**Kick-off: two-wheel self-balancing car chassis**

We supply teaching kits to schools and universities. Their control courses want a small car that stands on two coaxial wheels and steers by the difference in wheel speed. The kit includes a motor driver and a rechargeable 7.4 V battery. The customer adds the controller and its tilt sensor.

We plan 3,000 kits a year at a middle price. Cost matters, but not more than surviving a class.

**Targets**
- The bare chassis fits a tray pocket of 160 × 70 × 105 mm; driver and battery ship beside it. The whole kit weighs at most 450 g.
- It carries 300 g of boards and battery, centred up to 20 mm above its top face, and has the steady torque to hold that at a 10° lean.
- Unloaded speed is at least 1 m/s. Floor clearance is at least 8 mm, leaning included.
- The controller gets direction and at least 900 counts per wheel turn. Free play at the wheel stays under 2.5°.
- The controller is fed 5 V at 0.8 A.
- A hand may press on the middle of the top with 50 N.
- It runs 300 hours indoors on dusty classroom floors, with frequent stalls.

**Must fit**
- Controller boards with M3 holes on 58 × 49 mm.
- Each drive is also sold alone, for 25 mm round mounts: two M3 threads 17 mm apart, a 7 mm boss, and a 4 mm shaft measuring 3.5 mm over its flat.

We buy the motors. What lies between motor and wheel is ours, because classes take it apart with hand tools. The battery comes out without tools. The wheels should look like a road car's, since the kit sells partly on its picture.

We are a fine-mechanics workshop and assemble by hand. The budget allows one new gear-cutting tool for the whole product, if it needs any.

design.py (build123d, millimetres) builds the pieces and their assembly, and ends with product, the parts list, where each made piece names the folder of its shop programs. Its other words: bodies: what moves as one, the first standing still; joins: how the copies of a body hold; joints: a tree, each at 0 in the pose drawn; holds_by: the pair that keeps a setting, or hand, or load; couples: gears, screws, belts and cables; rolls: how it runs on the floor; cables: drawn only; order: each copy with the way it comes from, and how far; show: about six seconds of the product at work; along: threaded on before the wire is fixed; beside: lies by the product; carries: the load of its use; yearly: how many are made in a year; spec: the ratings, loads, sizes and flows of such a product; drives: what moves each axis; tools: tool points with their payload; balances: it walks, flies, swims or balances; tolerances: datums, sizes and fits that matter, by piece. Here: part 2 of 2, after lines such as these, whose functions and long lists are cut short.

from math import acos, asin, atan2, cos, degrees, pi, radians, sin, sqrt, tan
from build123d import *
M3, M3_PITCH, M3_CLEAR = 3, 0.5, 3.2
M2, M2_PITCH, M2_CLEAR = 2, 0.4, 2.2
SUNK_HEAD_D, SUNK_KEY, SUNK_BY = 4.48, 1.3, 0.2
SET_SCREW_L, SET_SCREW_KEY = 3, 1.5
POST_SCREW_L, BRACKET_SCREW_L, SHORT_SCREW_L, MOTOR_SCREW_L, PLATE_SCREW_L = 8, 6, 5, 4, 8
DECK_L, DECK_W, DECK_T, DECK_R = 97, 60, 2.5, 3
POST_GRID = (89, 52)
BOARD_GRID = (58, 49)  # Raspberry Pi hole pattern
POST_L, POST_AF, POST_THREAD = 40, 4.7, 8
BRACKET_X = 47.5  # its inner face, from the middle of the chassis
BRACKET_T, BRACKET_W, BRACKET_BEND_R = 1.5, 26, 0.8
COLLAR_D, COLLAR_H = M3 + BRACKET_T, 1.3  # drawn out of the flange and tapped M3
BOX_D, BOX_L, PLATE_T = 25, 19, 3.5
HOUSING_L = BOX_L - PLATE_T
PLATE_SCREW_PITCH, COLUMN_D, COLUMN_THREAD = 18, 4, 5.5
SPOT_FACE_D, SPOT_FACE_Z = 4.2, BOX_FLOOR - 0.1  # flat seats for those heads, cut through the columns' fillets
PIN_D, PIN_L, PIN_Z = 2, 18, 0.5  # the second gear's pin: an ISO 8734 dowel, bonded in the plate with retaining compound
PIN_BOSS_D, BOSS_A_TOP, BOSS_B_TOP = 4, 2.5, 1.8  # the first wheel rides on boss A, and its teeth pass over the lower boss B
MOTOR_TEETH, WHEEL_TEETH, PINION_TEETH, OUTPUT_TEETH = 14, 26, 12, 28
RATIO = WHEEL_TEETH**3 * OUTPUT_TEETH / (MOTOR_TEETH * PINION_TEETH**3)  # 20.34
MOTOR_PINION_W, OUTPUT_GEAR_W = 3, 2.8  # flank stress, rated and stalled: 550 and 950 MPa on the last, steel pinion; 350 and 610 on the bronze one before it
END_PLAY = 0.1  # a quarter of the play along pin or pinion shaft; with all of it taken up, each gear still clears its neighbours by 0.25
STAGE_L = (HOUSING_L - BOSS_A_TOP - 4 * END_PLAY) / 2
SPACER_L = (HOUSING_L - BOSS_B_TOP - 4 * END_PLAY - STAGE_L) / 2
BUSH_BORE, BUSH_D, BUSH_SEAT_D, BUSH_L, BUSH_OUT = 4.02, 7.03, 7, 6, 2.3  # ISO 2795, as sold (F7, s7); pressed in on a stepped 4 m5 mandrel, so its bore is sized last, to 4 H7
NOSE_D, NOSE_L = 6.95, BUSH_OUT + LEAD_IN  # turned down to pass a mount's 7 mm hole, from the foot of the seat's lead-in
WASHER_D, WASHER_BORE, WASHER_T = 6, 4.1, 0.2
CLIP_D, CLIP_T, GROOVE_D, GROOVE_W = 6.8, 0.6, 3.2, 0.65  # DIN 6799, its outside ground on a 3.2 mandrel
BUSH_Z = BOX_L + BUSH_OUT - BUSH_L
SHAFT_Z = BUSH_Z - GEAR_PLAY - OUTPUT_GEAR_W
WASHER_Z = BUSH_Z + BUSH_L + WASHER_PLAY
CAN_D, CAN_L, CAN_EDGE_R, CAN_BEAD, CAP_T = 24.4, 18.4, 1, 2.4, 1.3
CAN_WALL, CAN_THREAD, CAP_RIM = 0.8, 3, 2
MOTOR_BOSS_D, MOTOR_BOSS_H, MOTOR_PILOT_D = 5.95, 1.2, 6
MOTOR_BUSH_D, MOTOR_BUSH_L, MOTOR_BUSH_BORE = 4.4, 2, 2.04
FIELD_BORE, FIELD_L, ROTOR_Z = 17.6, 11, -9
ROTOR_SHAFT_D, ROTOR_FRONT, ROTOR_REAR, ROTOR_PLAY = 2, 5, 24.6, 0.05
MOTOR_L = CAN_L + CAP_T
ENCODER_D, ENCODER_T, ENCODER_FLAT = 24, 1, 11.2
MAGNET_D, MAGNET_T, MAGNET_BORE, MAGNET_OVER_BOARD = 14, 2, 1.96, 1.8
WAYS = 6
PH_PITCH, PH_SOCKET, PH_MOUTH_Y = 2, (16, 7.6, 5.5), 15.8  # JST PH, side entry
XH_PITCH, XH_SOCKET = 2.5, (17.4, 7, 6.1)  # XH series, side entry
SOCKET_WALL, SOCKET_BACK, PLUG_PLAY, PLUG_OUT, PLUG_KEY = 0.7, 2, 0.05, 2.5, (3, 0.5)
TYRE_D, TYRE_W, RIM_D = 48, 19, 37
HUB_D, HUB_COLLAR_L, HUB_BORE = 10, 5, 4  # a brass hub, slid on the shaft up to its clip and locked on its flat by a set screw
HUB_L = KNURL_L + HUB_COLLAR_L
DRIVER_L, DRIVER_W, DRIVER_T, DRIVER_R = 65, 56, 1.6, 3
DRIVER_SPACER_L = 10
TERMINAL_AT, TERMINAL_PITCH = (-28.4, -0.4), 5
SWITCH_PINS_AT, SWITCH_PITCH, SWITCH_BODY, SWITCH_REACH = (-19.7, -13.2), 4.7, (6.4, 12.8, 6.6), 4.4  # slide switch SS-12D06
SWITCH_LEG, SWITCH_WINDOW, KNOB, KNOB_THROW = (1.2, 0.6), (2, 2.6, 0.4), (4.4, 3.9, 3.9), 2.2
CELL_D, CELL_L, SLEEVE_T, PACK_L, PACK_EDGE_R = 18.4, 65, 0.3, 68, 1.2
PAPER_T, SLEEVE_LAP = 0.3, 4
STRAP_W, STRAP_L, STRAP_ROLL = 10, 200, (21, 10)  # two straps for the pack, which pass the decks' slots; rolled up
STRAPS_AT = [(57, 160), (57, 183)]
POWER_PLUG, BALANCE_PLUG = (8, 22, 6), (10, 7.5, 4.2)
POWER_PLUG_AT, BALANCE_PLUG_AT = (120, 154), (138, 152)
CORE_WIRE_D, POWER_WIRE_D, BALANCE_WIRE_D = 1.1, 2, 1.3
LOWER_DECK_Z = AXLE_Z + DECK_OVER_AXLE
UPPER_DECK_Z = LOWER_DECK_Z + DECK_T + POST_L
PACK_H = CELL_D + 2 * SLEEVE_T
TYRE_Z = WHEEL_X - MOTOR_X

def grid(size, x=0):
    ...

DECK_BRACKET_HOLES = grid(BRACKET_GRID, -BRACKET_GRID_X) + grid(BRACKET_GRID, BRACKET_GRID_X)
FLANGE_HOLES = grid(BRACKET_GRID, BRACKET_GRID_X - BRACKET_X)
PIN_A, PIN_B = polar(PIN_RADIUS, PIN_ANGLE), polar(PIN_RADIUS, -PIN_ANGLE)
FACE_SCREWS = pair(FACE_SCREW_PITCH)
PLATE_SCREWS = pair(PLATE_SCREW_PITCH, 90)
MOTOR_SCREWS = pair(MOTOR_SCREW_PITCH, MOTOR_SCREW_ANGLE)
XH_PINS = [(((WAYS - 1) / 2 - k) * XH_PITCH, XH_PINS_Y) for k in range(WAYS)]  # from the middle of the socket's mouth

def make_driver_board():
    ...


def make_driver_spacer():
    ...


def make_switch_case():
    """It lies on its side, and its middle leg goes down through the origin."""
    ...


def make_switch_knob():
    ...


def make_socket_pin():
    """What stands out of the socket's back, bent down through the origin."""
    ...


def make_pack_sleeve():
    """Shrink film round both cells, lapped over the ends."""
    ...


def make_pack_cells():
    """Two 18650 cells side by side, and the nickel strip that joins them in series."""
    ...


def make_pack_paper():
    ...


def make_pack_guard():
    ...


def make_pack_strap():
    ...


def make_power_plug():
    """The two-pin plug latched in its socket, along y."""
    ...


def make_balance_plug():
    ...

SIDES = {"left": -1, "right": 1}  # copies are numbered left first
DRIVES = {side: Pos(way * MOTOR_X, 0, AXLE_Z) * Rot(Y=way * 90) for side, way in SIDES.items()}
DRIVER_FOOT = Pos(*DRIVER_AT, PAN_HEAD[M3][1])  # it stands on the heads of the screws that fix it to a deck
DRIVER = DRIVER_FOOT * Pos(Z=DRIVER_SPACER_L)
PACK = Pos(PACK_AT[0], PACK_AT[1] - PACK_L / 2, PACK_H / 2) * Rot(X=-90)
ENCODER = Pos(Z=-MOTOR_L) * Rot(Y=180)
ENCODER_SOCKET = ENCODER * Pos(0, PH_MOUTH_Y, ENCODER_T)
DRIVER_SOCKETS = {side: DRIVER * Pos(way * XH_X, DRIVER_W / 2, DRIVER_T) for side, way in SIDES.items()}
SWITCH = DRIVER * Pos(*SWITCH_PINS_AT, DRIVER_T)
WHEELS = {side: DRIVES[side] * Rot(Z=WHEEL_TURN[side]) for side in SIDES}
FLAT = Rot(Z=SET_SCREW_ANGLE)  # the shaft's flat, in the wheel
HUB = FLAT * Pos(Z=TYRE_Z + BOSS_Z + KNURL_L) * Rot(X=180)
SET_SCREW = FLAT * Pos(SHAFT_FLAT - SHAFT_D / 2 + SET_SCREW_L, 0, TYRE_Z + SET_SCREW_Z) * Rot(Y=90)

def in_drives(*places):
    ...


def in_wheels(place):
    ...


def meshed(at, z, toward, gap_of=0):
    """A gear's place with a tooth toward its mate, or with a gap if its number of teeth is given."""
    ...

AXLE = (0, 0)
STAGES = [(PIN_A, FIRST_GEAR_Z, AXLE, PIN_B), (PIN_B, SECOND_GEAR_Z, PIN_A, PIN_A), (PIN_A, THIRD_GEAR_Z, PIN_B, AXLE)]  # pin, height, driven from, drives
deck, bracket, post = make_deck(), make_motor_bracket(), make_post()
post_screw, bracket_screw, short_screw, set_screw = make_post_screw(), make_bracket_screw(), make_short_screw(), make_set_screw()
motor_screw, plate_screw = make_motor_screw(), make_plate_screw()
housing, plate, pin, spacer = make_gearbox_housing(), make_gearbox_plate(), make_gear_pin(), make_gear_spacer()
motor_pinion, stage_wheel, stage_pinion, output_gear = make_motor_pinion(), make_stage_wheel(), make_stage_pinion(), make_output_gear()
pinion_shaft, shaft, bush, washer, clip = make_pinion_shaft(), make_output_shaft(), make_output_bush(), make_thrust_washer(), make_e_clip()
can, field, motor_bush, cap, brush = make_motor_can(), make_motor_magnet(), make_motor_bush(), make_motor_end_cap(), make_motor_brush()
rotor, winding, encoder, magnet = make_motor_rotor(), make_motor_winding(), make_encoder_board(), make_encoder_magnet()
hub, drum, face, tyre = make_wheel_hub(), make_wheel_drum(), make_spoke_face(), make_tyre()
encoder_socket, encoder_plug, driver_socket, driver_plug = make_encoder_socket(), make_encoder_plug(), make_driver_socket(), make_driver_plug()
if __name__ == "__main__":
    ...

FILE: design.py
    driver_spacer, socket_pin, paper, strap = make_driver_spacer(), make_socket_pin(), make_pack_paper(), make_pack_strap()
    assembly = Compound(children=[
        *[Pos(Z=z) * deck for z in (LOWER_DECK_Z, UPPER_DECK_Z)],  # Deck
        *[Pos(*at, LOWER_DECK_Z + DECK_T) * post for at in grid(POST_GRID)],  # Post
        *[Pos(*at, LOWER_DECK_Z) * Rot(X=180) * post_screw for at in grid(POST_GRID)],  # Post screw
        *[Pos(*at, UPPER_DECK_Z + DECK_T) * post_screw for at in grid(POST_GRID)],  # Post screw
        *[Rot(Z=turn) * Pos(BRACKET_X, 0, LOWER_DECK_Z) * bracket for turn in (180, 0)],  # Motor bracket
        *[Pos(*at, LOWER_DECK_Z + DECK_T) * bracket_screw for at in DECK_BRACKET_HOLES],  # Bracket screw
        *[place * short_screw for place in in_drives(*(Pos(*at, BOX_L + BRACKET_T) for at in FACE_SCREWS))],  # Face screw
        *[place * housing for place in in_drives(Pos())],  # Gearbox housing
        *[place * plate for place in in_drives(Pos(Z=HOUSING_L))],  # Gearbox plate
        *[place * plate_screw for place in in_drives(*(Pos(*at, BOX_L - SUNK_BY) for at in PLATE_SCREWS))],  # Plate screw
        *[place * motor_screw for place in in_drives(*(Pos(*at, SPOT_FACE_Z) for at in MOTOR_SCREWS))],  # Motor screw
        *[place * pin for place in in_drives(Pos(*PIN_B, PIN_Z))],  # Gear pin
        *[place * spacer for place in in_drives(Pos(*PIN_B, BOSS_B_TOP + END_PLAY), Pos(*PIN_B, HOUSING_L - END_PLAY - SPACER_L))],  # Gear spacer
        *[place * motor_pinion for place in in_drives(meshed(AXLE, ROTOR_FRONT - MOTOR_PINION_W, PIN_A))],  # Motor pinion
        *[place * stage_wheel for place in in_drives(*(meshed(at, z, mate, WHEEL_TEETH) for at, z, mate, _ in STAGES))],  # Stage wheel
        *[place * stage_pinion for place in in_drives(*(meshed(at, z, mate) for at, z, _, mate in STAGES[:-1]))],  # Stage pinion
        *[place * pinion_shaft for place in in_drives(meshed(PIN_A, PIN_Z, AXLE))],  # Pinion shaft
        *[place * output_gear for place in in_drives(meshed(AXLE, SHAFT_Z, PIN_A, OUTPUT_TEETH))],  # Output gear
        *[place * shaft for place in in_wheels(FLAT * Pos(Z=SHAFT_Z))],  # Output shaft
        *[place * bush for place in in_drives(Pos(Z=BUSH_Z))],  # Output bush
        *[place * washer for place in in_drives(Pos(Z=WASHER_Z))],  # Thrust washer
        *[place * clip for place in in_drives(Pos(Z=WASHER_Z + WASHER_T))],  # E-clip
        *[place * can for place in in_drives(Pos())],  # Motor can
        *[place * field for place in in_drives(Pos(Z=ROTOR_Z - FIELD_L / 2))],  # Motor magnet
        *[place * motor_bush for place in in_drives(Pos(Z=MOTOR_BOSS_H - MOTOR_BUSH_L), Pos(Z=-CAN_L - MOTOR_BUSH_L))],  # Motor bush
        *[place * cap for place in in_drives(Pos(Z=-MOTOR_L))],  # Motor end cap
        *[place * brush for place in in_drives(Pos(Z=-MOTOR_L), Pos(Z=-MOTOR_L) * Rot(Z=180))],  # Motor brush
        *[place * rotor for place in in_drives(Pos())],  # Motor rotor
        *[place * winding for place in in_drives(Pos())],  # Motor winding
        *[place * encoder for place in in_drives(ENCODER)],  # Encoder board
        *[place * magnet for place in in_drives(ENCODER * Pos(Z=ENCODER_T + MAGNET_OVER_BOARD))],  # Encoder magnet
        *[place * encoder_socket for place in in_drives(ENCODER_SOCKET)],  # Encoder socket
        *[place * encoder_plug for place in in_drives(ENCODER_SOCKET)],  # Encoder plug
        *[place * hub for place in in_wheels(HUB)],  # Wheel hub
        *[place * set_screw for place in in_wheels(SET_SCREW)],  # Set screw
        *[place * drum for place in in_wheels(Pos(Z=TYRE_Z))],  # Wheel drum
        *[place * face for place in in_wheels(Pos(Z=TYRE_Z))],  # Spoke face
        *[place * tyre for place in in_wheels(Pos(Z=TYRE_Z))],  # Tyre
        DRIVER * make_driver_board(),  # Driver board-1
        *[DRIVER_FOOT * Pos(*at) * driver_spacer for at in grid(BOARD_GRID)],  # Driver spacer
        *[DRIVER_FOOT * Pos(*at) * Rot(X=180) * bracket_screw for at in grid(BOARD_GRID)],  # Spacer screw
        *[DRIVER * Pos(*at, DRIVER_T) * short_screw for at in grid(BOARD_GRID)],  # Driver screw
        *[place * driver_socket for place in DRIVER_SOCKETS.values()],  # Driver socket
        *[place * Pos(*at) * socket_pin for place in DRIVER_SOCKETS.values() for at in XH_PINS],  # Socket pin
        *[place * driver_plug for place in DRIVER_SOCKETS.values()],  # Driver plug
        SWITCH * make_switch_case(),  # Switch case-1
        SWITCH * make_switch_knob(),  # Switch knob-1
        PACK * make_pack_sleeve(),  # Pack sleeve-1
        PACK * Pos(Z=SLEEVE_T + PAPER_T) * make_pack_cells(),  # Pack cells-1
        *[PACK * Pos(Z=z) * paper for z in (SLEEVE_T, PACK_L - SLEEVE_T - PAPER_T)],  # Pack paper
        PACK * Pos(Z=SLEEVE_T + PAPER_T + CELL_L) * make_pack_guard(),  # Pack guard-1
        *[Pos(*at) * strap for at in STRAPS_AT],  # Pack strap
        Pos(*POWER_PLUG_AT) * make_power_plug(),  # Power plug-1
        Pos(*BALANCE_PLUG_AT) * make_balance_plug(),  # Balance plug-1
    ])


# ---------------------------------------------------------------- product


def copies(piece, *numbers):
    return [f"{piece}-{n}" for n in numbers]


def of_side(side, piece, each=1):
    """The copies of a piece on one side, of which each side has that many."""
    first = list(SIDES).index(side) * each + 1
    return copies(piece, *range(first, first + each))


def spot(place, *point):
    return [round(v, 3) for v in (place * Pos(*point)).position]


def tapped(d, pitch, at, start, end):
    return {"male": False, "d": d, "pitch": pitch, "from": [*at, start], "to": [*at, end]}


def m3_screw(length, finish, grams, patch=False):
    thread = {"male": True, "d": M3, "pitch": M3_PITCH, "from": [0, 0, 0], "to": [0, 0, -length]}
    name = f"cross-recessed pan head screw M3x{length}, JIS B 1111" + (", with nylon locking patch" if patch else "")
    return {"bought": name, "material": "steel", "finish": finish, "grams": grams, "threads": [thread]}


def put(names, way, travel):
    return {"put": names, "from": way, "travel": travel}


ABOVE, BELOW, BEHIND, AHEAD, RIGHTWARD = [0, 0, 1], [0, 0, -1], [0, 1, 0], [0, -1, 0], [1, 0, 0]
GEARS = ("first gear", "second gear", "third gear")


def compound_gears(side):
    """Wheel and pinion of the first, second and third gear."""
    return list(zip(of_side(side, "Stage wheel", 3), of_side(side, "Stage pinion", 2) + of_side(side, "Pinion shaft")))


def drive_bodies(side):
    one = lambda piece: of_side(side, piece)[0]
    bodies = {f"{side} wheel": [one(piece) for piece in ("Output shaft", "Output gear", "E-clip", "Thrust washer", "Wheel hub", "Set screw", "Wheel drum", "Spoke face", "Tyre")]}
    # the washer floats between bush and clip, and is taken to turn with the shaft
    for gear, (wheel, pinion) in zip(GEARS, compound_gears(side)):
        bodies[f"{side} {gear}"] = [wheel, pinion]
    bodies[f"{side} rotor"] = [one(piece) for piece in ("Motor rotor", "Motor winding", "Motor pinion", "Encoder magnet")]
    return bodies


def drive_joints(side):
    shafts = [("wheel", AXLE, BUSH_Z + BUSH_L / 2), *((gear, at, z + STAGE_L / 2) for gear, (at, z, _, _) in zip(GEARS, STAGES)), ("rotor", AXLE, ROTOR_Z)]
    return [{"name": f"{side} {name}", "type": "hinge", "on": "frame", "moves": f"{side} {name}", "at": spot(DRIVES[side], *at, z), "axis": [1, 0, 0]} for name, at, z in shafts]


def drive_couples(side):
    """The train, traced back from the wheel to the rotor."""
    shafts = [f"{side} {name}" for name in ("rotor", *GEARS, "wheel")]
    pinions = of_side(side, "Motor pinion") + [pinion for _, pinion in compound_gears(side)]
    wheels = of_side(side, "Stage wheel", 3) + of_side(side, "Output gear")
    ratios = [WHEEL_TEETH / MOTOR_TEETH, WHEEL_TEETH / PINION_TEETH, WHEEL_TEETH / PINION_TEETH, OUTPUT_TEETH / PINION_TEETH]
    return [{"follows": shafts[k], "drive": shafts[k + 1], "ratio": -ratios[k], "between": [pinions[k], wheels[k]]} for k in (3, 2, 1, 0)]


def drive_joins(side):
    one = lambda piece: of_side(side, piece)[0]
    pressed = [("Output bush", "Gearbox plate"), ("Output gear", "Output shaft"), ("Motor pinion", "Motor rotor"), ("Encoder magnet", "Motor rotor"),
               ("Wheel hub", "Wheel drum"), ("Tyre", "Wheel drum")]
    plugged = [("Encoder plug", "Encoder socket"), ("Driver plug", "Driver socket")]  # held by contact springs and catches that aren't drawn
    return [
        *([one(a), one(b), "press"] for a, b in pressed + plugged),
        [one("Gear pin"), one("Gearbox plate"), "glue"],
        *([wheel, pinion, "press"] for wheel, pinion in compound_gears(side)),
        *([one("Encoder board"), tab, "solder"] for tab in of_side(side, "Motor brush", 2)),
        [one("Encoder socket"), one("Encoder board"), "solder"],  # by six tails and two tabs that aren't drawn
        *([pin, "Driver board-1", "solder"] for pin in of_side(side, "Socket pin", WAYS)),
        [one("Spoke face"), one("Wheel drum"), "glue"],
        [one("E-clip"), one("Output shaft"), "snap"],
    ]


def drive_order(side):
    """One gearmotor on its bracket, and its wheel, built aside."""
    of = lambda piece, each=1: of_side(side, piece, each)
    out, inward = [SIDES[side], 0, 0], [-SIDES[side], 0, 0]
    motor = of("Motor can") + of("Motor magnet") + of("Motor bush", 2) + of("Motor end cap") + of("Motor brush", 2) + of("Motor rotor") + of("Motor winding")
    first, second, third = (f"@{side} {gear}" for gear in GEARS)
    lower_spacer, upper_spacer = of("Gear spacer", 2)
    return [
        *({"group": f"{side} {gear}", "steps": [{"put": [pinion]}, put([wheel], inward, 12)]} for gear, (wheel, pinion) in zip(GEARS, compound_gears(side))),
        {"group": f"{side} output", "steps": [{"put": of("Output shaft")}, put(of("Output gear"), inward, 5)]},
        {"group": f"{side} train", "steps": [
            {"put": of("Gearbox plate")}, put(of("Output bush"), out, 10), put(of("Gear pin"), inward, 10),
            put([f"@{side} output"], inward, 30), put(of("Thrust washer"), out, 12), put(of("E-clip"), [0, 0, SIDES[side]], 10),
            put([upper_spacer], inward, 18), put([third], inward, 18), put([second], inward, 18), put([lower_spacer], inward, 12), put([first], inward, 12)]},
        {"group": f"{side} encoder", "steps": [{"put": of("Encoder board")}, put(of("Encoder socket"), inward, 8)]},
        {"group": f"{side} drive", "steps": [
            {"put": motor}, put(of("Motor pinion"), out, 6), put(of("Gearbox housing"), out, 10), put(of("Motor screw", 2), out, 20),
            put([f"@{side} train"], out, 20), put(of("Plate screw", 2), out, 10),
            put([f"@{side} encoder"], inward, 8), put(of("Encoder magnet"), inward, 6),
            put(of("Motor bracket"), out, 40), put(of("Face screw", 2), out, 8)]},
        {"group": f"{side} road wheel", "steps": [{"put": of("Wheel drum")}, put(of("Wheel hub"), inward, 12), put(of("Spoke face"), out, 10)]},
    ]


def wheel_order(side):
    """The wheel goes on bare, its set screw is driven through the notch."""
    out, radial = [SIDES[side], 0, 0], [round(v, 4) for v in (WHEELS[side] * SET_SCREW).z_axis.direction]
    return [put([f"@{side} road wheel"], out, 15), put(of_side(side, "Set screw"), radial, RIM_D / 2), put(of_side(side, "Tyre"), out, 22)]


def wire(d, colour, *through):
    return {"d": d, "finish": f"{colour} plastic", "through": [["frame", point, way] for point, way in through]}


def motor_cable(side):
    """Six cores from the encoder's plug, back to the floor and round to the driver's plug."""
    way, cores = SIDES[side], []
    for k, colour in enumerate(("red", "black", "yellow", "green", "blue", "white")):
        across = k - (WAYS - 1) / 2
        start = spot(DRIVES[side] * ENCODER_SOCKET, across * PH_PITCH, PLUG_OUT, PH_SOCKET[2] / 2)
        end = spot(DRIVER_SOCKETS[side], across * XH_PITCH, PLUG_OUT, XH_SOCKET[2] / 2)
        lane = end[1] + 20 + way * 4 + across * CORE_WIRE_D
        cores.append(wire(CORE_WIRE_D, colour, (start, BEHIND), ([(start[0] + end[0]) / 2, lane, 3 + way], RIGHTWARD), (end, AHEAD)))
    return cores


def pack_loop(d, colour, start_x, reach, way, plug_at, plug_size):
    """One wire out of the pack's far end and round to its plug; way is its place in the row, outward."""
    start = spot(PACK, start_x - way * (d + 0.1), 0, PACK_L - SLEEVE_T)
    end = [plug_at[0] + way * XH_PITCH, plug_at[1] + plug_size[1] / 2, plug_size[2] / 2]
    return wire(d, colour, (start, BEHIND), ([(start[0] + end[0]) / 2, start[1] + reach + way * (d + 0.1), PACK_H / 3], RIGHTWARD), (end, AHEAD))


def pack_leads():
    """The three balance wires, and the power pair through its plug and over the motor cables to the driver's terminal."""
    leads = [pack_loop(BALANCE_WIRE_D, colour, 2, 22, way, BALANCE_PLUG_AT, BALANCE_PLUG) for way, colour in ((-1, "red"), (0, "blue"), (1, "black"))]
    for way, colour in ((-0.5, "red"), (0.5, "black")):
        start = [POWER_PLUG_AT[0] + way * XH_PITCH, POWER_PLUG_AT[1] - POWER_PLUG[1] / 2, POWER_PLUG[2] / 2]
        over = spot(DRIVER, -22 + way * XH_PITCH, 52 - way * XH_PITCH, 14)
        past = spot(DRIVER, -48 + way * XH_PITCH, 18, 9)
        terminal = spot(DRIVER, TERMINAL_AT[0] - 2, TERMINAL_AT[1] + way * TERMINAL_PITCH, DRIVER_T + 3.5)
        leads.append(pack_loop(POWER_WIRE_D, colour, 8, 13, way, POWER_PLUG_AT, POWER_PLUG))
        leads.append(wire(POWER_WIRE_D, colour, (start, AHEAD), (over, [-1, -1, 0]), (past, AHEAD), (terminal, RIGHTWARD)))
    return leads


MOTOR_RPM, MOTOR_STALL, EFFICIENCY = 9800, 0.009, 0.65
WHEEL_STALL = MOTOR_STALL * RATIO * EFFICIENCY  # 0.12 N m
MOTOR = f"brushed DC motor 310, 7.4 V, {MOTOR_RPM} rpm, {MOTOR_STALL} N m and 1.5 A stalled, with rear shaft"
XH_NAME = "XH series socket, 6 ways at 2.5, side entry, 3 A"
SLIDE_SWITCH = "slide switch SS-12D06, right-angled, 5 A"
PACK_NAME = "2S lithium-ion pack 7.4 V 2600 mAh, two 18650, with 8 A protection and thermistor"
PACK_COPIES = ["Pack sleeve-1", "Pack cells-1", *copies("Pack paper", 1, 2), "Pack guard-1"]

product = {
    "name": "Miniature two-wheel balancing chassis",
    "yearly": 3000,
    "pieces": {
        "Deck": {"folder": "deck", "material": "polycarbonate", "finish": "#333331 plastic"},
        "Motor bracket": {"folder": "motor_bracket", "material": "steel DC01", "finish": "black paint", "threads": [tapped(M3, M3_PITCH, at, 0, -BRACKET_T - COLLAR_H) for at in FLANGE_HOLES]},
        "Gearbox housing": {"folder": "gearbox_housing", "material": "zinc", "finish": "#8e8e88 zinc", "threads": [tapped(M2, M2_PITCH, at, HOUSING_L, HOUSING_L - COLUMN_THREAD) for at in PLATE_SCREWS]},
        "Gearbox plate": {"folder": "gearbox_plate", "material": "zinc", "finish": "#8e8e88 zinc", "threads": [tapped(M3, M3_PITCH, at, PLATE_T, 0) for at in FACE_SCREWS]},
        "Motor pinion": {"folder": "motor_pinion", "material": "brass C360", "finish": "brass"},
        "Stage wheel": {"folder": "stage_wheel", "material": "alloy steel 42CrMo4", "finish": "steel"},
        "Stage pinion": {"folder": "stage_pinion", "material": "phosphor bronze", "finish": "bronze"},
        "Pinion shaft": {"folder": "pinion_shaft", "material": "alloy steel 42CrMo4", "finish": "steel"},
        "Output gear": {"folder": "output_gear", "material": "alloy steel 42CrMo4", "finish": "steel"},
        "Gear spacer": {"folder": "gear_spacer", "material": "brass C360", "finish": "brass"},
        "Output shaft": {"folder": "output_shaft", "material": "stainless steel 303", "finish": "stainless steel"},
        "Wheel hub": {"folder": "wheel_hub", "material": "brass C360", "finish": "brass",
                      "threads": [{"male": False, "d": M3, "pitch": M3_PITCH, "from": [HUB_D / 2, 0, HUB_L - HUB_COLLAR_L / 2], "to": [HUB_BORE / 2, 0, HUB_L - HUB_COLLAR_L / 2]}]},
        "Wheel drum": {"folder": "wheel_drum", "material": "ABS", "finish": "black plastic"},
        "Spoke face": {"folder": "spoke_face", "material": "ABS", "finish": "chrome"},
        "Tyre": {"folder": "tyre", "material": "rubber NR", "finish": "black rubber"},
        "Encoder board": {"folder": "encoder_board", "material": "FR4", "finish": "black plastic"},
        "Driver board": {"folder": "driver_board", "material": "FR4", "finish": "black plastic"},
        "Post": {"bought": "hexagon standoff M3 x 40, female-female, 4.7 across flats, brass", "material": "brass", "finish": "brass", "grams": 5.5,
                 "threads": [tapped(M3, M3_PITCH, (0, 0), 0, POST_THREAD), tapped(M3, M3_PITCH, (0, 0), POST_L, POST_L - POST_THREAD)]},
        "Driver spacer": {"bought": "hexagon standoff M3 x 10, female-female, 4.7 across flats, brass", "material": "brass", "finish": "brass", "grams": 1,
                          "threads": [tapped(M3, M3_PITCH, (0, 0), DRIVER_SPACER_L, 0)]},
        "Post screw": m3_screw(POST_SCREW_L, "blackened steel", 0.65, patch=True),  # 0.2 N m and no thread locker on the polycarbonate
        "Bracket screw": m3_screw(BRACKET_SCREW_L, "blackened steel", 0.55, patch=True),
        "Set screw": {"bought": f"ISO4026 M3x{SET_SCREW_L}", "finish": "blackened steel"},  # set with thread locker
        "Face screw": m3_screw(SHORT_SCREW_L, "blackened steel", 0.5, patch=True),
        "Driver screw": m3_screw(SHORT_SCREW_L, "zinc steel", 0.5),
        "Spacer screw": m3_screw(BRACKET_SCREW_L, "blackened steel", 0.55, patch=True),  # through a deck's 58 x 49 holes
        "Motor screw": {"bought": f"ISO7045 M2x{MOTOR_SCREW_L}", "finish": "zinc steel"},  # set with thread locker
        "Plate screw": {"bought": f"ISO10642 M2x{PLATE_SCREW_L}", "finish": "zinc steel"},  # set with thread locker
        "E-clip": {"bought": f"E-clip 3.2, DIN 6799, ground to {CLIP_D} across", "material": "steel", "finish": "blackened steel", "grams": 0.1},
        "Thrust washer": {"bought": "shim ring 4 x 6 x 0.2, steel", "material": "steel", "finish": "steel", "grams": 0.02},
        "Gear pin": {"bought": f"hardened dowel pin {PIN_D} m6 x {PIN_L}, steel, ISO 8734", "material": "hardened steel", "finish": "steel", "grams": 0.44},
        "Output bush": {"bought": f"sintered bronze bush 4 x 7 x 6, ISO 2795, nose turned to {NOSE_D}", "material": "sintered bronze", "finish": "bronze", "grams": 1.1},
        "Motor can": {"bought": MOTOR, "material": "steel", "finish": "zinc steel", "grams": 11, "threads": [tapped(M2, M2_PITCH, at, 0, -CAN_THREAD) for at in MOTOR_SCREWS]},
        "Motor magnet": {"bought": MOTOR, "material": "ferrite", "finish": "dark grey plastic", "grams": 7.5},
        "Motor bush": {"bought": MOTOR, "material": "sintered bronze", "finish": "bronze", "grams": 0.15},
        "Motor end cap": {"bought": MOTOR, "material": "pa66", "finish": "black plastic", "grams": 0.9},
        "Motor brush": {"bought": MOTOR, "material": "phosphor bronze", "finish": "tin", "grams": 0.05},
        "Motor rotor": {"bought": MOTOR, "material": "steel", "finish": "steel", "grams": 6.5},
        "Motor winding": {"bought": MOTOR, "material": "copper", "finish": "copper", "grams": 3},
        "Encoder magnet": {"bought": "encoder magnet 14 x 2 for a 2 mm shaft, rubber-bonded ferrite, 13 pole pairs", "material": "ferrite", "finish": "#3c3c3a plastic", "grams": 1.1},
        "Encoder socket": {"bought": "JST PH socket S6B-PH-SM4-TB, 6 ways, 2 A", "material": "pa66", "finish": "white plastic", "grams": 0.6},
        "Encoder plug": {"bought": "JST PH plug PHR-6 of the motor cable, 2 A", "material": "pa66", "finish": "white plastic", "grams": 0.4},
        "Driver socket": {"bought": XH_NAME, "material": "pa66", "finish": "white plastic", "grams": 0.6},
        "Socket pin": {"bought": XH_NAME, "material": "brass", "finish": "tin", "grams": 0.02},
        "Driver plug": {"bought": "JST XH plug XHP-6 of the motor cable, 3 A", "material": "pa66", "finish": "white plastic", "grams": 0.5},
        "Switch case": {"bought": SLIDE_SWITCH, "material": "steel", "finish": "nickel", "grams": 1.6},
        "Switch knob": {"bought": SLIDE_SWITCH, "material": "pa66", "finish": "black plastic", "grams": 0.2},
        "Pack sleeve": {"bought": PACK_NAME, "material": "PVC", "finish": "black plastic", "grams": 2.5},
        "Pack cells": {"bought": PACK_NAME, "material": "steel", "finish": "steel", "grams": 90},
        "Pack paper": {"bought": PACK_NAME, "material": "card", "finish": "#2f4f42 plastic", "grams": 0.2},
        "Pack guard": {"bought": PACK_NAME, "material": "FR4", "finish": "green plastic", "grams": 2},
        "Pack strap": {"bought": f"hook-and-loop strap {STRAP_W} x {STRAP_L}, double-sided", "material": "fabric", "finish": "black fabric", "grams": 1},
        "Power plug": {"bought": "JST SM two-pin plug and socket, 3 A", "material": "pa66", "finish": "black plastic", "grams": 1.2},
        "Balance plug": {"bought": "JST XH plug XHP-3 of the balance lead", "material": "pa66", "finish": "white plastic", "grams": 0.3},
    },
    "tolerances": {"Motor pinion": {"features": [{"at": [0, 0, MOTOR_PINION_W / 2], "size": "H7", "ra": 0.8}]}},
    "bodies": {"frame": ["Deck-1"], **drive_bodies("left"), **drive_bodies("right"), "knob": ["Switch knob-1"]},
    "joins": [*drive_joins("left"), *drive_joins("right"), ["Switch case-1", "Driver board-1", "solder"]],
    "joints": [
        *drive_joints("left"), *drive_joints("right"),
        {"name": "power switch", "type": "slide", "on": "frame", "moves": "knob", "at": spot(SWITCH, -SWITCH_REACH - SWITCH_BODY[0], 0, SWITCH_BODY[2] / 2),
         "axis": BEHIND, "range": [-KNOB_THROW, 0], "holds_by": ["Switch case-1", "Switch knob-1"]},
    ],
    "couples": drive_couples("left") + drive_couples("right"),
    "drives": [{"joint": f"{side} wheel", "by": of_side(side, "Motor can") + of_side(side, "Motor rotor"),
                "rated": round(WHEEL_STALL / 3, 2), "peak": round(WHEEL_STALL, 2), "speed": round(6 * MOTOR_RPM / RATIO, -1), "brake": False} for side in SIDES],
    "rolls": {"along": AHEAD, "wheels": [[f"{side} wheel", *of_side(side, "Tyre")] for side in SIDES]},
    "balances": True,  # once the buyer has added a controller with an inertial sensor; the body's free lean about the axle is no joint here
    "tools": [{"on": "Deck-2", "at": [0, 0, UPPER_DECK_Z + DECK_T], "payload_kg": 0.3}],
    "carries": [{"on": ["Deck-2"], "newtons": 3}],
    # In the finished car the four spacer screws hold the driver on the upper deck, the two straps hold the pack under that deck,
    #   and the motor cables rise through the lower deck's opening and behind the pack.
    "beside": [*copies("Spacer screw", 1, 2, 3, 4), "Pack sleeve-1", *copies("Pack strap", 1, 2), "Power plug-1", "Balance plug-1"],
    # Rails: 7.4 V (8.4 full) from the pack by a 20 AWG pair to the driver's terminal, its slide switch (5 A), polarity guard (12 A) and fuse;
    #   5 V, 1 A from the driver's step-down converter, for the buyer's controller; 3.3 V, 0.6 A from its regulator, for bridge logic and encoders.
    # The pack gives 1.8 A at rated torque with the 5 V rail loaded, under the 3 A that its plug bears for good; 3.6 A for the seconds of a double stall;
    #   and 6.5 A, gone in 0.05 s, if both motors reverse at full speed. Its protection opens at 8 A.
    # Left motor: bridge B of the TB6612FNG (1.2 A, 3.2 A peak); right motor: bridge A. Each by the red and white cores of its six-core cable (26 AWG, 2 A).
    #   A motor takes 0.5 A rated, 1.3 to 1.5 A stalled and 2.9 A as it reverses; a resettable cut-out in its lead (holds 0.6 A, trips from 1.2) ends a stall.
    # Encoders: 3.3 V on blue, ground on black, channels A and B on green and yellow of the same cable, to the driver's header for the controller.
    # The slide switch cuts both drives. A plug in the driver's jack cuts the pack off, so an adapter can't charge it. The balance lead is for the charger.
    "cables": motor_cable("left") + motor_cable("right") + pack_leads(),
    "order": [
        *drive_order("left"), *drive_order("right"),
        {"group": "driver", "steps": [
            {"put": ["Driver board-1"]}, *(put(of_side(side, "Driver socket") + of_side(side, "Socket pin", WAYS), ABOVE, 10) for side in SIDES),
            put(["Switch case-1", "Switch knob-1"], ABOVE, 12)]},
        {"put": ["Deck-1"]},
        *(step for side in SIDES for step in (put([f"@{side} drive"], BELOW, 40), put(of_side(side, "Bracket screw", 4), ABOVE, 12))),
        put(copies("Post", 1, 2, 3, 4), ABOVE, 10), put(copies("Post screw", 1, 2, 3, 4), BELOW, 12),
        put(["Deck-2"], ABOVE, 10), put(copies("Post screw", 5, 6, 7, 8), ABOVE, 12),
        *wheel_order("left"), *wheel_order("right"),
        put(copies("Spacer screw", 1, 2, 3, 4), ABOVE, 10), put(copies("Driver spacer", 1, 2, 3, 4), ABOVE, 10),
        put(["@driver"], ABOVE, 10), put(copies("Driver screw", 1, 2, 3, 4), ABOVE, 10),
        put(copies("Encoder plug", 1, 2), BEHIND, 20), put(copies("Driver plug", 1, 2), BEHIND, 12),
        put(PACK_COPIES, ABOVE, 25), put(["Power plug-1", "Balance plug-1", *copies("Pack strap", 1, 2)], ABOVE, 12),
    ],
    "show": [{"move": {"roll": 60}, "seconds": 2}, {"move": {"roll": -40}, "seconds": 2}, {"move": {"roll": 15}, "seconds": 1.2}, {"move": {"roll": 0}, "seconds": 0.8}],
    # The mass is an estimate: chassis 220 to 280, pack 99, driver 15 to 25. The load is a hand that holds the car down
    "spec": {"grams": 370, "volts": 7.4, "loads": [{"on": "Deck-2", "newtons": 50, "way": BELOW, "at": [0, 15, UPPER_DECK_Z + DECK_T]}]},
}
